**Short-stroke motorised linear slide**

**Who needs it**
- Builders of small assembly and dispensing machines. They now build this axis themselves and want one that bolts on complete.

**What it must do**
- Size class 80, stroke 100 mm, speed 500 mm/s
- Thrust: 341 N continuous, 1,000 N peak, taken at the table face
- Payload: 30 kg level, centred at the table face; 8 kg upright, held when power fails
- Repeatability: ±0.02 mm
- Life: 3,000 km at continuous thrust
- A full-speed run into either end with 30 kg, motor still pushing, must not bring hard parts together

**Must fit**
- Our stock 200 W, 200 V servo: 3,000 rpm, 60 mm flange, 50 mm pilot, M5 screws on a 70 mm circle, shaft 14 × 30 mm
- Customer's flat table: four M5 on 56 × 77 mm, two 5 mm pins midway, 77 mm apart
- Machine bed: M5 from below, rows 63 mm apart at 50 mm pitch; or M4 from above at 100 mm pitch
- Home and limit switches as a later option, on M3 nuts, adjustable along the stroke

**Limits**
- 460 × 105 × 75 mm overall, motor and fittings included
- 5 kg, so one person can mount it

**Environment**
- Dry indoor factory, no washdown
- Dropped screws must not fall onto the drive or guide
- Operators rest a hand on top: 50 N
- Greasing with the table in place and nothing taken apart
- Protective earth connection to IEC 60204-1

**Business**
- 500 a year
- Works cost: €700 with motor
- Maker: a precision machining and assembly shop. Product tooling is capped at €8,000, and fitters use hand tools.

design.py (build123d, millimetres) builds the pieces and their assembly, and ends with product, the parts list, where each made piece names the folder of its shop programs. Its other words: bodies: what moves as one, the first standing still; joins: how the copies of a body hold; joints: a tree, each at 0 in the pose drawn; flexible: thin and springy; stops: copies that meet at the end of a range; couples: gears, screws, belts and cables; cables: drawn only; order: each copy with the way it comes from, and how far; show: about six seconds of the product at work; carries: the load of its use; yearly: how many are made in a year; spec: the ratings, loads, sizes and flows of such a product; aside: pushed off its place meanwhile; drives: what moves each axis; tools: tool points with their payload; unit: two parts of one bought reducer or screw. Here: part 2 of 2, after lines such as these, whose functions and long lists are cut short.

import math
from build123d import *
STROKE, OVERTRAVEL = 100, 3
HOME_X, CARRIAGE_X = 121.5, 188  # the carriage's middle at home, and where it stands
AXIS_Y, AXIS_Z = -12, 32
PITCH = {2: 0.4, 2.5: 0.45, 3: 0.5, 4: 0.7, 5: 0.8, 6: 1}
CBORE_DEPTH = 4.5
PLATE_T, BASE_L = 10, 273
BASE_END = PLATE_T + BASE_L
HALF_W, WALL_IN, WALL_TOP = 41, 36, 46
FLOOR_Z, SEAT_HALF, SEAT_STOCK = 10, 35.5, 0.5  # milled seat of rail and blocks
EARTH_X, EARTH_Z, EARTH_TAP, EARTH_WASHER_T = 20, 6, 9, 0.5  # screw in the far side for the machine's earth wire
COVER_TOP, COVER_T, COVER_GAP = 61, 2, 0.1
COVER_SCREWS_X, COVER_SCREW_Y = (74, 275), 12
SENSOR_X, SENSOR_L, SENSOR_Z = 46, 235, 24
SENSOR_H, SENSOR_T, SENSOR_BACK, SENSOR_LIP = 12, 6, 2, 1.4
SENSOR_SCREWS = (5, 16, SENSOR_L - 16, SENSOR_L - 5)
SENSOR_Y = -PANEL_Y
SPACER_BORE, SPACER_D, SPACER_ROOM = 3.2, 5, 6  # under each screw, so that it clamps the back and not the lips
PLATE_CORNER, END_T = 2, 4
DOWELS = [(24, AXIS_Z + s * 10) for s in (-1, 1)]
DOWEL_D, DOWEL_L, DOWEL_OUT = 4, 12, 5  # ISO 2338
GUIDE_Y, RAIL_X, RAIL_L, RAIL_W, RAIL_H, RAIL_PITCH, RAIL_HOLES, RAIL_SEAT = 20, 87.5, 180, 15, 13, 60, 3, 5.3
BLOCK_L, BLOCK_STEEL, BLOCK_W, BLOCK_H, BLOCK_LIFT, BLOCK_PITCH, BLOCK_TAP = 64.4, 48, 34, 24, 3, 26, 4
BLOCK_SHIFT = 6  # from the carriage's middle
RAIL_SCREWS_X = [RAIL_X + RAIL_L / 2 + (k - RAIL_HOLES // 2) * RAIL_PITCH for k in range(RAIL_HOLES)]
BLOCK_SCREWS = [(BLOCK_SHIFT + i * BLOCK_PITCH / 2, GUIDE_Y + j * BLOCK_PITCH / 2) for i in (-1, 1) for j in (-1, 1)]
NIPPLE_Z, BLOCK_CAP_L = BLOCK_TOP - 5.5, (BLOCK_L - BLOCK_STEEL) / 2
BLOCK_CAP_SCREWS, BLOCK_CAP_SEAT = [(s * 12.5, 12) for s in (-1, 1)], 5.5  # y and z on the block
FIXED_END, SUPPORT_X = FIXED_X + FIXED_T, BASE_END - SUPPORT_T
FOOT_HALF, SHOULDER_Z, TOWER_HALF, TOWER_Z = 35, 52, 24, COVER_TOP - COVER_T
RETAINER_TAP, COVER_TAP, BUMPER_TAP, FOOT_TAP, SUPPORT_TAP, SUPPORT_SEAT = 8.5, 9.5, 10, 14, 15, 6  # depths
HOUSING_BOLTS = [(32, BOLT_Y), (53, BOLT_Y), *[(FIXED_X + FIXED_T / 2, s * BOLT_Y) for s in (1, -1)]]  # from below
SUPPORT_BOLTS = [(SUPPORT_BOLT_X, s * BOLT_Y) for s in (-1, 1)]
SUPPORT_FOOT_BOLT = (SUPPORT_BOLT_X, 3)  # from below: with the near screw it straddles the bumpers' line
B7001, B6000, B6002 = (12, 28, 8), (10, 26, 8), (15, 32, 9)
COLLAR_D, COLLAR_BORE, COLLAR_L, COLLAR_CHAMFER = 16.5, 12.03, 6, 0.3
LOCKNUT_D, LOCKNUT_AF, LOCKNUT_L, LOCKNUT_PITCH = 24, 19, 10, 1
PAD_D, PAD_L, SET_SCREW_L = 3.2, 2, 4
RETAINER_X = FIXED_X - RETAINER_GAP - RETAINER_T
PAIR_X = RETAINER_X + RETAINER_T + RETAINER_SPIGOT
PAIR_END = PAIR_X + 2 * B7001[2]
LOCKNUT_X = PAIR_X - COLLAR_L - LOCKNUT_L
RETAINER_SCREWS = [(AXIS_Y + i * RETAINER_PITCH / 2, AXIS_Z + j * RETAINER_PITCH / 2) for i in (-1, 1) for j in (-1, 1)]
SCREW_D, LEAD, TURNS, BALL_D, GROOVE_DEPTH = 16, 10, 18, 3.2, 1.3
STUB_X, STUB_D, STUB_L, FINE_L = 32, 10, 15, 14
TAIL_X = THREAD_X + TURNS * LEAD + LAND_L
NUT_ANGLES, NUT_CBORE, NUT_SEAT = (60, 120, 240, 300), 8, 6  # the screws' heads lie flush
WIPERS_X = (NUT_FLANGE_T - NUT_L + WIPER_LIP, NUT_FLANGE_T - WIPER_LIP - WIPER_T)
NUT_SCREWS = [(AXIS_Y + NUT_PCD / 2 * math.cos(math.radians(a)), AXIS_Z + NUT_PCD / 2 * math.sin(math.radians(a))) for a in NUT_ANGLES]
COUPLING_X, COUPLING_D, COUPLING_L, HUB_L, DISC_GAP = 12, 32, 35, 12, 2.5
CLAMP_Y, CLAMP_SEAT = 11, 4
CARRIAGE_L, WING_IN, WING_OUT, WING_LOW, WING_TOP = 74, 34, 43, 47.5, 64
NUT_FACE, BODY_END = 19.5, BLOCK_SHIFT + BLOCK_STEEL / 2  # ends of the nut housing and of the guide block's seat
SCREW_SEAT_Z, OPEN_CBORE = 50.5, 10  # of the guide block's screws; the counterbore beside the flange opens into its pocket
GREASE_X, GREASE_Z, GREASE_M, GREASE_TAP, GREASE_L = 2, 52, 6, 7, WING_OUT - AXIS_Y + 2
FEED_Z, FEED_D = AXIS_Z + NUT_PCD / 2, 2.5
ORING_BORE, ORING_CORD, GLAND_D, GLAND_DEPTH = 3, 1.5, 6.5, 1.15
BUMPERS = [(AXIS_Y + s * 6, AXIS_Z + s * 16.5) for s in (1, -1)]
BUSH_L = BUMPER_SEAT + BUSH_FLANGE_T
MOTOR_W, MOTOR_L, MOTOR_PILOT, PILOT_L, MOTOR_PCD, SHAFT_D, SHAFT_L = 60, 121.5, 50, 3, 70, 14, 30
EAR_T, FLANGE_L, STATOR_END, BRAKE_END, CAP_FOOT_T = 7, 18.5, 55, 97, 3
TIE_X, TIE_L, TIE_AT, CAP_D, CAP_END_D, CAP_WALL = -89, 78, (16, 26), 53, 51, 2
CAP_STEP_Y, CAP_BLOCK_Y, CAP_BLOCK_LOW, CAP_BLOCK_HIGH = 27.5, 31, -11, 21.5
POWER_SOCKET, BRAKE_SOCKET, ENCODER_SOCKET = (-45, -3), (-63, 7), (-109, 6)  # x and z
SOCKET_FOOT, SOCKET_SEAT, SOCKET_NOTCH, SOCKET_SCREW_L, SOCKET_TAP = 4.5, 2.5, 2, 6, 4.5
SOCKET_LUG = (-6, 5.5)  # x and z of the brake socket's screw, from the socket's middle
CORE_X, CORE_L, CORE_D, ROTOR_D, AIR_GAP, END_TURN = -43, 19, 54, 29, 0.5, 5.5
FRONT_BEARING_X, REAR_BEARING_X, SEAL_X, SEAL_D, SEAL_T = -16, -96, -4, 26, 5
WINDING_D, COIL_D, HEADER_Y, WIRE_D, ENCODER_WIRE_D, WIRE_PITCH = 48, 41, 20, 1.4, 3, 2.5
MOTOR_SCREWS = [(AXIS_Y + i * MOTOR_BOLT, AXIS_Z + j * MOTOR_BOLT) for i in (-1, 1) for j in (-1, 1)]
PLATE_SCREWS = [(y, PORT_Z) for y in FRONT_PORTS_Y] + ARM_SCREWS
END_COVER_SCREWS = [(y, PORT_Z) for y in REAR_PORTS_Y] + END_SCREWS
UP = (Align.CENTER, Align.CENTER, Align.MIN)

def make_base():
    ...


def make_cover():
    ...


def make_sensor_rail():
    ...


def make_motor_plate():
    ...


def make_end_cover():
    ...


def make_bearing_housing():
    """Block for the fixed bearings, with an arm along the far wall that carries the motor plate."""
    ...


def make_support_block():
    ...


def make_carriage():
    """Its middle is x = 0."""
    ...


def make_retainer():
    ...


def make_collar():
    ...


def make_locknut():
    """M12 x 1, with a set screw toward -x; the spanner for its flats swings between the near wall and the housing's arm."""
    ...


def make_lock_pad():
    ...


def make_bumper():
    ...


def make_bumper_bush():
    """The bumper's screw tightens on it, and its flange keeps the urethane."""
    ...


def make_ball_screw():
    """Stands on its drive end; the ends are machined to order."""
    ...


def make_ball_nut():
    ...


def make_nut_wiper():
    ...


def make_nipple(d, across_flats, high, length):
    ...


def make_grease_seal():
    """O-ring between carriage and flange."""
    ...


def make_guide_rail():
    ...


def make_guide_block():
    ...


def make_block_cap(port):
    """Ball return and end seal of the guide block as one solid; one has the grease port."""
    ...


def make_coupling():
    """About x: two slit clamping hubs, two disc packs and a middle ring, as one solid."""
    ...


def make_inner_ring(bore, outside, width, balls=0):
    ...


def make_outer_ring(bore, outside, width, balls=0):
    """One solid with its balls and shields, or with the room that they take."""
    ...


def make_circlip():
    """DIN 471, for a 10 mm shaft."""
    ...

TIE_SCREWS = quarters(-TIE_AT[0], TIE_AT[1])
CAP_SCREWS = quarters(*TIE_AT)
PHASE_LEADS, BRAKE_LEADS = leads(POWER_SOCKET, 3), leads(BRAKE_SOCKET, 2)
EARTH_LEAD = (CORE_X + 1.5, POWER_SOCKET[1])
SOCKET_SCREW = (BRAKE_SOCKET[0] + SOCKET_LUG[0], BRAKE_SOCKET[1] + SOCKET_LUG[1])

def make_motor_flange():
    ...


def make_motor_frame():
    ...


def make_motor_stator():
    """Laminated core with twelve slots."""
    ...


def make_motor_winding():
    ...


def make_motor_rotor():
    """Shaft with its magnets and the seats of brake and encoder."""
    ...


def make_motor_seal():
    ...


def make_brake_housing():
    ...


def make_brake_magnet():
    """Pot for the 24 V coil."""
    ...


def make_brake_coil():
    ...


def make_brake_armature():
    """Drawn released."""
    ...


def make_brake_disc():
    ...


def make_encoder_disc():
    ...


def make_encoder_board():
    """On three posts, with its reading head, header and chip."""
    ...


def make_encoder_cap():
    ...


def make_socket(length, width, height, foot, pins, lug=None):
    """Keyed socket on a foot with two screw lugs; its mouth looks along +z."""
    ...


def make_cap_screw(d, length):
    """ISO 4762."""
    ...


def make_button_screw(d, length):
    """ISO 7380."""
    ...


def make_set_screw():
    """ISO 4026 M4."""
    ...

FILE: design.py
def make_spacer():
    with BuildPart() as spacer:
        Cylinder(SPACER_D / 2, SENSOR_T - SENSOR_BACK, align=UP)
        Hole(SPACER_BORE / 2)
    return spacer.part


def make_earth_washer():
    """DIN 6797 A for M4: its teeth bite through the anodising."""
    with BuildPart() as washer:
        with BuildSketch():
            Circle(8 / 2)
            Circle(4.3 / 2, mode=Mode.SUBTRACT)
            with PolarLocations(4, 8):
                Rectangle(1.6, 1.2, mode=Mode.SUBTRACT)
        extrude(amount=EARTH_WASHER_T)
    return washer.part


def make_dowel():
    with BuildPart() as dowel:
        Cylinder(DOWEL_D / 2, DOWEL_L, align=UP)
        chamfer(dowel.edges().filter_by(GeomType.CIRCLE), 0.4)
    return dowel.part


def ahead(x, y=AXIS_Y, z=AXIS_Z):
    """Lays a piece's z along +x."""
    return Location((x, y, z), (0, 90, 0))


def astern(x, y=AXIS_Y, z=AXIS_Z):
    """Lays a piece's z along -x."""
    return Location((x, y, z), (0, -90, 0))


def on_motor(socket, y):
    return Location((socket[0], AXIS_Y + y, AXIS_Z + socket[1]), (-90, 0, 0))


NUT_X, BLOCK_X = CARRIAGE_X + NUT_FACE, CARRIAGE_X + BLOCK_SHIFT

if __name__ == "__main__":
    motor = Location((0, AXIS_Y, AXIS_Z))
    ends = [lay(x, y, z) for lay, x in ((ahead, FIXED_END), (astern, SUPPORT_X)) for y, z in BUMPERS]
    collar, bumper, bush, wiper, dowel, spacer = make_collar(), make_bumper(), make_bumper_bush(), make_nut_wiper(), make_dowel(), make_spacer()
    fixed_inner, fixed_outer = make_inner_ring(*B7001, 10), make_outer_ring(*B7001, 10)
    m2x10, m3x10, m3x12 = make_cap_screw(2, 10), make_cap_screw(3, 10), make_cap_screw(3, 12)
    m4x16, m4x20, m5x16, m5x45 = make_cap_screw(4, 16), make_cap_screw(4, 20), make_cap_screw(5, 16), make_cap_screw(5, 45)
    cover_screw, end_screw, sensor_screw = make_button_screw(4, 8), make_button_screw(4, 10), make_button_screw(3, 10)
    tie_screw, cap_screw = make_button_screw(3, TIE_L), make_button_screw(2.5, 8)
    assembly = Compound(children=[
        Location((PLATE_T, 0, 0)) * make_base(),  # Base-1
        Location((PLATE_T, 0, 0)) * make_cover(),  # Cover-1
        Location((SENSOR_X, SENSOR_Y, SENSOR_Z), (90, 0, 0)) * make_sensor_rail(),  # Sensor rail-1
        Location((0, 0, 0)) * make_motor_plate(),  # Motor plate-1
        Location((BASE_END, 0, 0)) * make_end_cover(),  # End cover-1
        Location((PLATE_T, 0, 0)) * make_bearing_housing(),  # Bearing housing-1
        Location((SUPPORT_X, 0, 0)) * make_support_block(),  # Support block-1
        Location((CARRIAGE_X, 0, 0)) * make_carriage(),  # Carriage-1
        ahead(RETAINER_X) * make_retainer(),  # Retainer-1
        *[ahead(x) * collar for x in (PAIR_X - COLLAR_L, PAIR_END)],  # Collar
        ahead(LOCKNUT_X) * make_locknut(),  # Locknut-1
        Location((LOCKNUT_X + LOCKNUT_L / 2, AXIS_Y, AXIS_Z + B7001[0] / 2)) * make_lock_pad(),  # Lock pad-1
        Location((LOCKNUT_X + LOCKNUT_L / 2, AXIS_Y, AXIS_Z + B7001[0] / 2 + PAD_L + SET_SCREW_L)) * make_set_screw(),  # Set screw-1
        *[place * bumper for place in ends],  # Bumper
        *[place * bush for place in ends],  # Bumper bush
        ahead(STUB_X) * make_ball_screw(),  # Ball screw-1
        Location((NUT_X, AXIS_Y, AXIS_Z)) * make_ball_nut(),  # Ball nut-1
        *[ahead(NUT_X + x) * wiper for x in WIPERS_X],  # Nut wiper
        Location((CARRIAGE_X + GREASE_X, WING_OUT, GREASE_Z), (-90, 0, 0)) * make_nipple(GREASE_M, 7, 3, 5.5),  # Nut grease nipple-1
        ahead(NUT_X - GLAND_DEPTH / 2, AXIS_Y, FEED_Z) * make_grease_seal(),  # Grease seal-1
        *[ahead(PAIR_X + k * B7001[2]) * fixed_inner for k in (0, 1)],  # Fixed bearing inner ring
        *[ahead(PAIR_X + k * B7001[2]) * fixed_outer for k in (0, 1)],  # Fixed bearing outer ring
        ahead(TAIL_X) * make_inner_ring(*B6000),  # Support bearing inner ring-1
        ahead(TAIL_X) * make_outer_ring(*B6000),  # Support bearing outer ring-1
        ahead(TAIL_X + B6000[2]) * make_circlip(),  # Circlip-1
        Location((COUPLING_X, AXIS_Y, AXIS_Z)) * make_coupling(),  # Coupling-1
        Location((RAIL_X, GUIDE_Y, FLOOR_Z)) * make_guide_rail(),  # Guide rail-1
        Location((BLOCK_X, GUIDE_Y, FLOOR_Z)) * make_guide_block(),  # Guide block-1
        Location((BLOCK_X - BLOCK_STEEL / 2, GUIDE_Y, FLOOR_Z), (0, 0, 180)) * make_block_cap(False),  # Guide block cap-1
        Location((BLOCK_X + BLOCK_STEEL / 2, GUIDE_Y, FLOOR_Z)) * make_block_cap(True),  # Guide block port cap-1
        *[lay(BLOCK_X + s * (BLOCK_STEEL / 2 + BLOCK_CAP_SEAT), GUIDE_Y + y, FLOOR_Z + z) * m2x10 for s, lay in ((-1, astern), (1, ahead)) for y, z in BLOCK_CAP_SCREWS],  # Guide cap screw
        ahead(BLOCK_X + BLOCK_L / 2, GUIDE_Y, NIPPLE_Z) * make_nipple(4, 5, 2.5, 4),  # Block grease nipple-1
        motor * make_motor_flange(),  # Motor flange-1
        motor * make_motor_frame(),  # Motor frame-1
        motor * make_motor_stator(),  # Motor stator-1
        motor * make_motor_winding(),  # Motor winding-1
        motor * make_motor_rotor(),  # Motor rotor-1
        motor * make_motor_seal(),  # Motor oil seal-1
        ahead(FRONT_BEARING_X) * make_inner_ring(*B6002, 9),  # Motor front bearing inner ring-1
        ahead(FRONT_BEARING_X) * make_outer_ring(*B6002, 9),  # Motor front bearing outer ring-1
        ahead(REAR_BEARING_X) * make_inner_ring(*B6000, 7),  # Motor rear bearing inner ring-1
        ahead(REAR_BEARING_X) * make_outer_ring(*B6000, 7),  # Motor rear bearing outer ring-1
        motor * make_brake_housing(),  # Brake housing-1
        motor * make_brake_magnet(),  # Brake magnet-1
        motor * make_brake_coil(),  # Brake coil-1
        motor * make_brake_armature(),  # Brake armature-1
        motor * make_brake_disc(),  # Brake disc-1
        motor * make_encoder_disc(),  # Encoder disc-1
        motor * make_encoder_board(),  # Encoder board-1
        motor * make_encoder_cap(),  # Encoder cap-1
        on_motor(POWER_SOCKET, MOTOR_W / 2) * make_socket(10, 13, 9, 17, 4),  # Power socket-1
        on_motor(BRAKE_SOCKET, MOTOR_W / 2) * make_socket(8, 9, 12, 16, 2, SOCKET_LUG),  # Brake socket-1
        on_motor(SOCKET_SCREW, MOTOR_W / 2 + SOCKET_SEAT) * make_button_screw(2, SOCKET_SCREW_L),  # Brake socket screw-1
        on_motor(ENCODER_SOCKET, CAP_BLOCK_Y) * make_socket(13, 21, 7, 14, 9),  # Encoder socket-1
        *[astern(TIE_X, AXIS_Y + y, AXIS_Z + z) * tie_screw for y, z in TIE_SCREWS],  # Motor tie screw
        *[astern(-BRAKE_END - CAP_FOOT_T, AXIS_Y + y, AXIS_Z + z) * cap_screw for y, z in CAP_SCREWS],  # Encoder cap screw
        *[astern(-EAR_T, y, z) * m5x16 for y, z in MOTOR_SCREWS],  # Motor screw
        *[astern(CBORE_DEPTH, y, z) * m4x16 for y, z in PLATE_SCREWS],  # Plate screw
        *[ahead(PLATE_T - DOWEL_OUT, y, z) * dowel for y, z in DOWELS],  # Dowel
        *[Location((x, y, CBORE_DEPTH), (180, 0, 0)) * m4x16 for x, y in HOUSING_BOLTS],  # Housing screw
        *[Location((x, y, SHOULDER_Z - SUPPORT_SEAT)) * m5x45 for x, y in SUPPORT_BOLTS],  # Support screw
        Location((*SUPPORT_FOOT_BOLT, SUPPORT_SEAT), (180, 0, 0)) * m5x16,  # Support foot screw-1
        *[astern(RETAINER_X, y, z) * m3x10 for y, z in RETAINER_SCREWS],  # Retainer screw
        *[place * Location((0, 0, BUSH_L)) * m3x12 for place in ends],  # Bumper screw
        *[Location((COUPLING_X + x, AXIS_Y - CLAMP_Y, AXIS_Z + CLAMP_SEAT)) * m3x12 for x in (HUB_L / 2, COUPLING_L - HUB_L / 2)],  # Clamp screw
        *[Location((x, GUIDE_Y, FLOOR_Z + RAIL_H - RAIL_SEAT)) * m4x16 for x in RAIL_SCREWS_X],  # Rail screw
        *[Location((CARRIAGE_X + x, y, SCREW_SEAT_Z)) * m4x20 for x, y in BLOCK_SCREWS],  # Carriage screw
        *[ahead(NUT_X + NUT_SEAT, y, z) * m4x16 for y, z in NUT_SCREWS],  # Nut screw
        *[Location((x, s * COVER_SCREW_Y, COVER_TOP)) * cover_screw for x in COVER_SCREWS_X for s in (-1, 1)],  # Cover screw
        *[ahead(BASE_END + END_T, y, z) * end_screw for y, z in END_COVER_SCREWS],  # End screw
        *[Location((SENSOR_X + x, SENSOR_Y - SENSOR_BACK, SENSOR_Z), (90, 0, 0)) * spacer for x in SENSOR_SCREWS],  # Sensor rail spacer
        *[Location((SENSOR_X + x, SENSOR_Y - SENSOR_T, SENSOR_Z), (90, 0, 0)) * sensor_screw for x in SENSOR_SCREWS],  # Sensor rail screw
        Location((EARTH_X, HALF_W, EARTH_Z), (-90, 0, 0)) * make_earth_washer(),  # Earth washer-1
        Location((EARTH_X, HALF_W + EARTH_WASHER_T, EARTH_Z), (-90, 0, 0)) * make_button_screw(4, 6),  # Earth screw-1
    ])


def copies(piece, count, first=1):
    return [f"{piece}-{k}" for k in range(first, first + count)]


def made(folder, material, finish):
    return {"folder": folder, "material": material, "finish": finish}


def bought(name, material, finish, grams, *threads):
    return {"bought": name, "material": material, "finish": finish, "grams": grams, **({"threads": list(threads)} if threads else {})}


def thread(male, d, start, end, pitch=None):
    return {"male": male, "d": d, "pitch": pitch or PITCH[d], "from": start, "to": end}


def wire(finish, d, at, socket_y, end_y):
    """A lead inside the motor, from the back of its socket to its end."""
    x, z = at
    return {"d": d, "finish": finish, "through": [["frame", [x, AXIS_Y + y, AXIS_Z + z], MINUS_Y] for y in (socket_y, end_y)]}


def on_round(d, at):
    return math.sqrt((d / 2) ** 2 - at[1] ** 2)


def put(names, way, travel):
    return {"put": [names] if isinstance(names, str) else names, "from": way, "travel": travel}


ANODISED, BLACK = "#d4d5d2 anodised aluminium", "blackened steel"
SERVO = "AC servo motor, 60 mm flange, 200 V 200 W, with 24 V brake and 17-bit encoder (HG-KN23BJ type)"
SCREW_SET = "rolled ball screw 1610 C7, ends machined, nut with a narrow four-hole flange and the grease port in its seat"
GUIDE = "linear guide, size 15 (SHS15V type), rail 180 long, block with a DIN 3405 grease nipple"
ANGULAR = "angular contact ball bearing 7001, 12 x 28 x 8, sealed, one of a matched pair with light preload"
MOTOR_PIECES = {
    "Motor flange": bought(SERVO, "aluminium", "#a9a9a6 aluminium", 120, *[thread(False, 3, [-FLANGE_L, y, z], [-EAR_T - 2, y, z]) for y, z in TIE_SCREWS]),
    "Motor frame": bought(SERVO, "aluminium", "#2a2a2b paint", 100),
    "Motor stator": bought(SERVO, "steel", "dark steel", 180),
    "Motor winding": bought(SERVO, "copper", "copper", 110),
    "Motor rotor": bought(SERVO, "steel", "steel", 255),
    "Motor oil seal": bought(SERVO, "rubber NBR", "black rubber", 3),
    "Motor front bearing inner ring": bought(SERVO, "steel", "steel", 10),
    "Motor front bearing outer ring": bought(SERVO, "steel", "steel", 20),
    "Motor rear bearing inner ring": bought(SERVO, "steel", "steel", 6),
    "Motor rear bearing outer ring": bought(SERVO, "steel", "steel", 13),
    "Brake housing": bought(SERVO, "aluminium", "#101011 paint", 195, *[thread(False, 2.5, [-BRAKE_END, y, z], [-BRAKE_END + 7, y, z]) for y, z in CAP_SCREWS],
                            thread(False, 2, *[[SOCKET_SCREW[0], MOTOR_W / 2 - depth, SOCKET_SCREW[1]] for depth in (0, SOCKET_TAP)])),
    "Brake magnet": bought(SERVO, "steel", "zinc steel", 150),
    "Brake coil": bought(SERVO, "copper", "copper", 75),
    "Brake armature": bought(SERVO, "steel", "steel", 33),
    "Brake disc": bought(SERVO, "bakelite", "#5a4632 plastic", 15),
    "Encoder disc": bought(SERVO, "stainless steel", "chrome", 9),
    "Encoder board": bought(SERVO, "FR4", "#1c6b3a plastic", 10),
    "Encoder cap": bought(SERVO, "PBT-GF30", "#202124 plastic", 45),
    "Power socket": bought(SERVO, "PBT-GF30 V0", "black plastic", 5),
    "Brake socket": bought(SERVO, "PBT-GF30 V0", "black plastic", 4),
    "Encoder socket": bought(SERVO, "PBT-GF30 V0", "black plastic", 5),
    "Motor tie screw": bought(SERVO, "steel", "zinc steel", 5, thread(True, 3, [0, 0, 12 - TIE_L], [0, 0, -TIE_L])),
    "Encoder cap screw": bought(SERVO, "steel", "zinc steel", 0.5, thread(True, 2.5, [0, 0, 0], [0, 0, -8])),
    "Brake socket screw": bought(SERVO, "steel", "zinc steel", 0.2, thread(True, 2, [0, 0, 0], [0, 0, -SOCKET_SCREW_L])),
}
MOTOR = [copy for piece in MOTOR_PIECES for copy in copies(piece, 4 if piece in ("Motor tie screw", "Encoder cap screw") else 1)]
ROTOR = ["Motor rotor-1", "Motor front bearing inner ring-1", "Motor rear bearing inner ring-1", "Brake disc-1", "Encoder disc-1"]
BALL_NUT = ["Ball nut-1", *copies("Nut wiper", 2)]
GUIDE_BLOCK = ["Guide block-1", "Guide block cap-1", "Guide block port cap-1", *copies("Guide cap screw", 4), "Block grease nipple-1"]
PLUS_X, MINUS_X, PLUS_Y, MINUS_Y, ABOVE, BELOW = [1, 0, 0], [-1, 0, 0], [0, 1, 0], [0, -1, 0], [0, 0, 1], [0, 0, -1]
NEAR_STOP, FAR_STOP = HOME_X - OVERTRAVEL - CARRIAGE_X, HOME_X + STROKE + OVERTRAVEL - CARRIAGE_X

product = {
    "name": "Ball screw linear module, size 80, stroke 100",
    "yearly": 500,
    "pieces": {
        "Base": made("base", "aluminium 6063-T6", ANODISED),
        "Cover": made("cover", "aluminium 6063-T6", ANODISED),
        "Sensor rail": made("sensor_rail", "aluminium 6063-T6", ANODISED),
        "Motor plate": made("motor_plate", "aluminium 6061-T6", ANODISED),
        "End cover": made("end_cover", "aluminium 5052-H32", ANODISED),
        "Bearing housing": made("bearing_housing", "aluminium 6061-T6", ANODISED),
        "Support block": made("support_block", "aluminium 6061-T6", ANODISED),
        "Carriage": made("carriage", "aluminium 6061-T6", ANODISED),
        "Retainer": made("retainer", "steel C45", BLACK),
        "Collar": made("collar", "steel C45", BLACK),
        "Locknut": made("locknut", "steel C45", BLACK),
        "Lock pad": made("lock_pad", "brass C360", "brass"),
        "Bumper": made("bumper", "TPU", "black rubber"),
        "Bumper bush": made("bumper_bush", "brass C360", "brass"),
        "Ball screw": bought(SCREW_SET, "bearing steel", "steel", 315, thread(True, B7001[0], [0, 0, STUB_L], [0, 0, STUB_L + FINE_L], LOCKNUT_PITCH)),
        "Ball nut": bought(SCREW_SET, "alloy steel", "steel", 170),
        "Nut wiper": bought(SCREW_SET, "acetal (POM)", "#e6dcb4 plastic", 1),
        "Nut grease nipple": bought("grease nipple DIN 3405 A M6, funnel type", "brass", "nickel", 2, thread(True, GREASE_M, [0, 0, 0], [0, 0, -5.5])),
        "Grease seal": {"bought": "ORING 3x1.5", "material": "rubber NBR"},
        "Fixed bearing inner ring": bought(ANGULAR, "bearing steel", "steel", 7),
        "Fixed bearing outer ring": bought(ANGULAR, "bearing steel", "steel", 15),
        "Support bearing inner ring": {"bought": "BEARING 6000"},
        "Support bearing outer ring": {"bought": "BEARING 6000"},
        "Circlip": {**bought("circlip DIN 471 10 x 1", "spring steel", BLACK, 0.4), "flexible": True},
        "Coupling": bought("double disc clamp coupling 32 x 35, bores 14 and 10, 2.5 N m rated", "aluminium", "aluminium", 55,
                           *[thread(False, 3, [x, -CLAMP_Y, -0.5], [x, -CLAMP_Y, -10]) for x in (HUB_L / 2, COUPLING_L - HUB_L / 2)]),
        "Guide rail": bought(GUIDE, "bearing steel", "steel", 234),
        "Guide block": bought(GUIDE, "bearing steel", "steel", 175, *[thread(False, 4, [x - BLOCK_SHIFT, y - GUIDE_Y, BLOCK_H], [x - BLOCK_SHIFT, y - GUIDE_Y, BLOCK_H - BLOCK_TAP]) for x, y in BLOCK_SCREWS],
                              *[thread(False, 2, [s * BLOCK_STEEL / 2, y, z], [s * (BLOCK_STEEL / 2 - 6), y, z]) for s in (-1, 1) for y, z in BLOCK_CAP_SCREWS]),
        "Guide block cap": bought(GUIDE, "acetal (POM)", "black plastic", 6),
        "Guide block port cap": bought(GUIDE, "acetal (POM)", "black plastic", 6, thread(False, 4, [BLOCK_CAP_L, 0, NIPPLE_Z - FLOOR_Z], [BLOCK_CAP_L - 5, 0, NIPPLE_Z - FLOOR_Z])),
        "Guide cap screw": bought(GUIDE, "steel", BLACK, 0.3, thread(True, 2, [0, 0, 0], [0, 0, -10])),
        "Block grease nipple": bought(GUIDE, "brass", "nickel", 0.8, thread(True, 4, [0, 0, 0], [0, 0, -4])),
        **MOTOR_PIECES,
        "Set screw": {"bought": "ISO4026 M4x4", "finish": BLACK},
        "Motor screw": {"bought": "ISO4762 M5x16", "finish": "stainless steel"},
        "Plate screw": {"bought": "ISO4762 M4x16", "finish": BLACK},
        "Dowel": {"bought": "ISO2338 4x12"},
        "Housing screw": {"bought": "ISO4762 M4x16", "finish": BLACK},
        "Support screw": {"bought": "ISO4762 M5x45", "finish": BLACK},
        "Support foot screw": {"bought": "ISO4762 M5x16", "finish": BLACK},
        "Retainer screw": {"bought": "ISO4762 M3x10", "finish": BLACK},
        "Bumper screw": {"bought": "ISO4762 M3x12", "finish": BLACK},
        "Clamp screw": {"bought": "ISO4762 M3x12", "finish": BLACK},
        "Rail screw": {"bought": "ISO4762 M4x16", "finish": BLACK},
        "Carriage screw": {"bought": "ISO4762 M4x20", "finish": BLACK},
        "Nut screw": {"bought": "ISO4762 M4x16", "finish": BLACK},
        "Cover screw": {"bought": "ISO7380 M4x8", "finish": "stainless steel"},
        "End screw": {"bought": "ISO7380 M4x10", "finish": "stainless steel"},
        "Sensor rail spacer": bought("spacer sleeve 3.2 x 5 x 4", "steel", BLACK, 0.4),
        "Sensor rail screw": {"bought": "ISO7380 M3x10", "finish": BLACK},
        "Earth washer": bought("toothed lock washer DIN 6797 A 4.3", "stainless steel", "stainless steel", 0.1),
        "Earth screw": {"bought": "ISO7380 M4x6", "finish": "stainless steel"},
    },
    "bodies": {
        "frame": ["Base-1"],
        "carriage": ["Carriage-1", *BALL_NUT, *GUIDE_BLOCK, "Nut grease nipple-1", "Grease seal-1", *copies("Carriage screw", 4), *copies("Nut screw", 4)],
        "spindle": ["Ball screw-1", *ROTOR, "Coupling-1", *copies("Clamp screw", 2), *copies("Collar", 2), "Locknut-1", "Lock pad-1", "Set screw-1",
                    *copies("Fixed bearing inner ring", 2), "Support bearing inner ring-1", "Circlip-1"],
    },
    # The screws of carriage, nut, retainer and bumpers also get a medium threadlocker, which isn't listed as a join
    "joins": [
        ["Coupling-1", "Ball screw-1", "clamp"], ["Coupling-1", "Motor rotor-1", "clamp"],
        ["Support bearing inner ring-1", "Ball screw-1", "press"], ["Circlip-1", "Ball screw-1", "snap"],
        *[[pin, "Bearing housing-1", "press"] for pin in copies("Dowel", 2)],
    ],
    # The slide's range runs from bumper to bumper: the stroke and its overtravel. The spindle turns only as far as the nut lets it.
    "joints": [
        {"name": "slide", "type": "slide", "on": "frame", "moves": "carriage", "at": [BLOCK_X, GUIDE_Y, FLOOR_Z + RAIL_H], "axis": PLUS_X, "range": [NEAR_STOP, FAR_STOP]},
        {"name": "spindle", "type": "hinge", "on": "frame", "moves": "spindle", "at": [PAIR_X + B7001[2], AXIS_Y, AXIS_Z], "axis": PLUS_X},
    ],
    "stops": [{"joint": "slide", "at": NEAR_STOP, "between": ["Carriage-1", "Bumper-1"]}, {"joint": "slide", "at": FAR_STOP, "between": ["Ball nut-1", "Bumper-3"]}],
    "couples": [{"follows": "spindle", "drive": "slide", "ratio": -360 / LEAD, "between": ["Ball screw-1", "Ball nut-1"], "unit": True}],
    # 0.64 N m rated and 1.9 N m peak at 3000 rpm, through the lead at 85 per cent
    "drives": [{"joint": "slide", "by": ["Motor stator-1", "Motor rotor-1"], "rated": 341, "peak": 1000, "speed": 500, "brake": True}],
    "tools": [{"on": "Carriage-1", "at": [CARRIAGE_X, 0, WING_TOP], "payload_kg": 30}],
    "carries": [{"on": ["Carriage-1"], "newtons": 300}],
    # The servo amplifier, its 5 A breaker, its contactor and the stop button stand in a cabinet: the wiring ends at the motor's three keyed sockets.
    # Motor: amplifier U, V, W, 200 V three-phase, 1.3 A rated and 3.9 A peak, by the power socket and three 0.5 mm2 leads to the winding; earth to the core and frame.
    # Brake: 24 V DC, 0.33 A, from the cabinet's brake relay, by the brake socket and two leads to the coil.
    # Encoder: 5 V DC, 0.1 A, and a serial pair from the amplifier, by the encoder socket and one cable to the board.
    # Home: at power-up the amplifier creeps onto the motor end's bumpers at a third of rated torque, backs off to the encoder's next index, and sets its software limits from there.
    # Home and limit switches are the buyer's option: they go on the sensor rail, their flag on the near wing, and their leads to the amplifier's 24 V inputs.
    # The body is earthed at its own screw on the far side, which takes the machine's earth wire.
    # The stop button opens the contactor and the brake relay: the torque goes and the springs apply the brake.
    "cables": [
        *[wire(f"{colour} plastic", WIRE_D, at, MOTOR_W / 2, on_round(WINDING_D, at)) for colour, at in zip(("red", "white", "black"), PHASE_LEADS)],
        wire("green plastic", WIRE_D, EARTH_LEAD, MOTOR_W / 2, on_round(CORE_D, EARTH_LEAD)),
        *[wire("yellow plastic", WIRE_D, at, MOTOR_W / 2, on_round(COIL_D, at)) for at in BRAKE_LEADS],
        wire("grey plastic", ENCODER_WIRE_D, ENCODER_SOCKET, CAP_BLOCK_Y, HEADER_Y),
    ],
    # Each end goes onto the base's rib until its plate meets the base's end. Each screw is tightened at its step: the nut's with the carriage run to the motor end,
    # by a straight 150 mm driver through the open far end, and the support block's with the carriage run to the far end.
    "order": [
        put("Base-1", ABOVE, 50),
        put(["Guide rail-1", *GUIDE_BLOCK], PLUS_X, 200),
        put(["Rail screw-1", "Rail screw-3"], ABOVE, 50),
        {**put("Rail screw-2", ABOVE, 50), "aside": {copy: [HOME_X - CARRIAGE_X, 0, 0] for copy in GUIDE_BLOCK}},
        {"group": "fixed end", "steps": [
            put("Bearing housing-1", ABOVE, 50),
            put(["Fixed bearing inner ring-2", "Fixed bearing outer ring-2"], MINUS_X, 80),
            put(["Fixed bearing inner ring-1", "Fixed bearing outer ring-1"], MINUS_X, 80),
            put("Retainer-1", MINUS_X, 70),
            put(copies("Retainer screw", 4), MINUS_X, 70),
            put(copies("Dowel", 2), MINUS_X, 15),
            put("Motor plate-1", MINUS_X, 20),
            put(copies("Plate screw", 2, 4), MINUS_X, 25),
            put(copies("Bumper", 2), PLUS_X, 20),
            put(copies("Bumper bush", 2), PLUS_X, 20),
            put(copies("Bumper screw", 2), PLUS_X, 30)]},
        {"put": ["@fixed end"], "path": [[-5, 0, 0], [0, 0, 60]]},
        put(copies("Plate screw", 3), MINUS_X, 25),
        put(copies("Housing screw", 4), BELOW, 25),
        put("Carriage-1", ABOVE, 60),
        put(copies("Carriage screw", 4), ABOVE, 45),
        put("Nut grease nipple-1", PLUS_Y, 15),
        put("Grease seal-1", PLUS_X, 25),
        {"group": "drive train", "steps": [
            put(["Ball screw-1", *BALL_NUT], ABOVE, 50),
            put(["Support bearing inner ring-1", "Support bearing outer ring-1"], PLUS_X, 20),
            put("Circlip-1", PLUS_X, 10),
            put("Collar-2", MINUS_X, 65)]},
        put("@drive train", PLUS_X, 260),
        put("Collar-1", MINUS_X, 75),
        put("Locknut-1", MINUS_X, 70),
        put("Lock pad-1", ABOVE, 25),
        put("Set screw-1", ABOVE, 25),
        put(copies("Nut screw", 4), PLUS_X, 90),
        {"group": "far end", "steps": [
            put("Support block-1", ABOVE, 50),
            put(copies("Bumper", 2, 3), MINUS_X, 20),
            put(copies("Bumper bush", 2, 3), MINUS_X, 20),
            put(copies("Bumper screw", 2, 3), MINUS_X, 30),
            put("End cover-1", PLUS_X, 20),
            put(copies("End screw", 2, 3), PLUS_X, 20)]},
        put("@far end", PLUS_X, 35),
        put(copies("End screw", 2), PLUS_X, 20),
        put(copies("Support screw", 2), ABOVE, 60),
        put("Support foot screw-1", BELOW, 25),
        put("Coupling-1", MINUS_X, 55),
        put(MOTOR, MINUS_X, 45),
        {"put": copies("Motor screw", 2), "path": [[-20, 0, 0], [0, -20, 0]]},
        {"put": copies("Motor screw", 2, 3), "path": [[-20, 0, 0], [0, 20, 0]]},
        put(copies("Clamp screw", 2), ABOVE, 40),
        put("Sensor rail-1", MINUS_Y, 20),
        put(copies("Sensor rail spacer", 4), MINUS_Y, 10),
        put(copies("Sensor rail screw", 4), MINUS_Y, 20),
        put("Earth washer-1", PLUS_Y, 10),
        put("Earth screw-1", PLUS_Y, 15),
        put("Cover-1", ABOVE, 30),
        put(copies("Cover screw", 4), ABOVE, 20),
    ],
    "show": [
        {"move": {"slide": HOME_X - CARRIAGE_X}, "seconds": 1.2},
        {"move": {"slide": HOME_X + STROKE - CARRIAGE_X}, "seconds": 1.5},
        {"move": {"slide": HOME_X + STROKE / 2 - CARRIAGE_X}, "seconds": 0.9},
        {"move": {"slide": HOME_X - CARRIAGE_X}, "seconds": 0.9},
        {"move": {"slide": 0}, "seconds": 1.2},
    ],
    "spec": {"size": [411, 94, 64], "grams": 4200, "volts": 200, "watts": 200,
             "loads": [{"on": "Carriage-1", "newtons": 1000, "way": PLUS_X}],
             "work": [{"drive": "spindle", "by": "motor", "out": "slide", "travel": STROKE, "newtons": 341, "rated": 640}]},
}
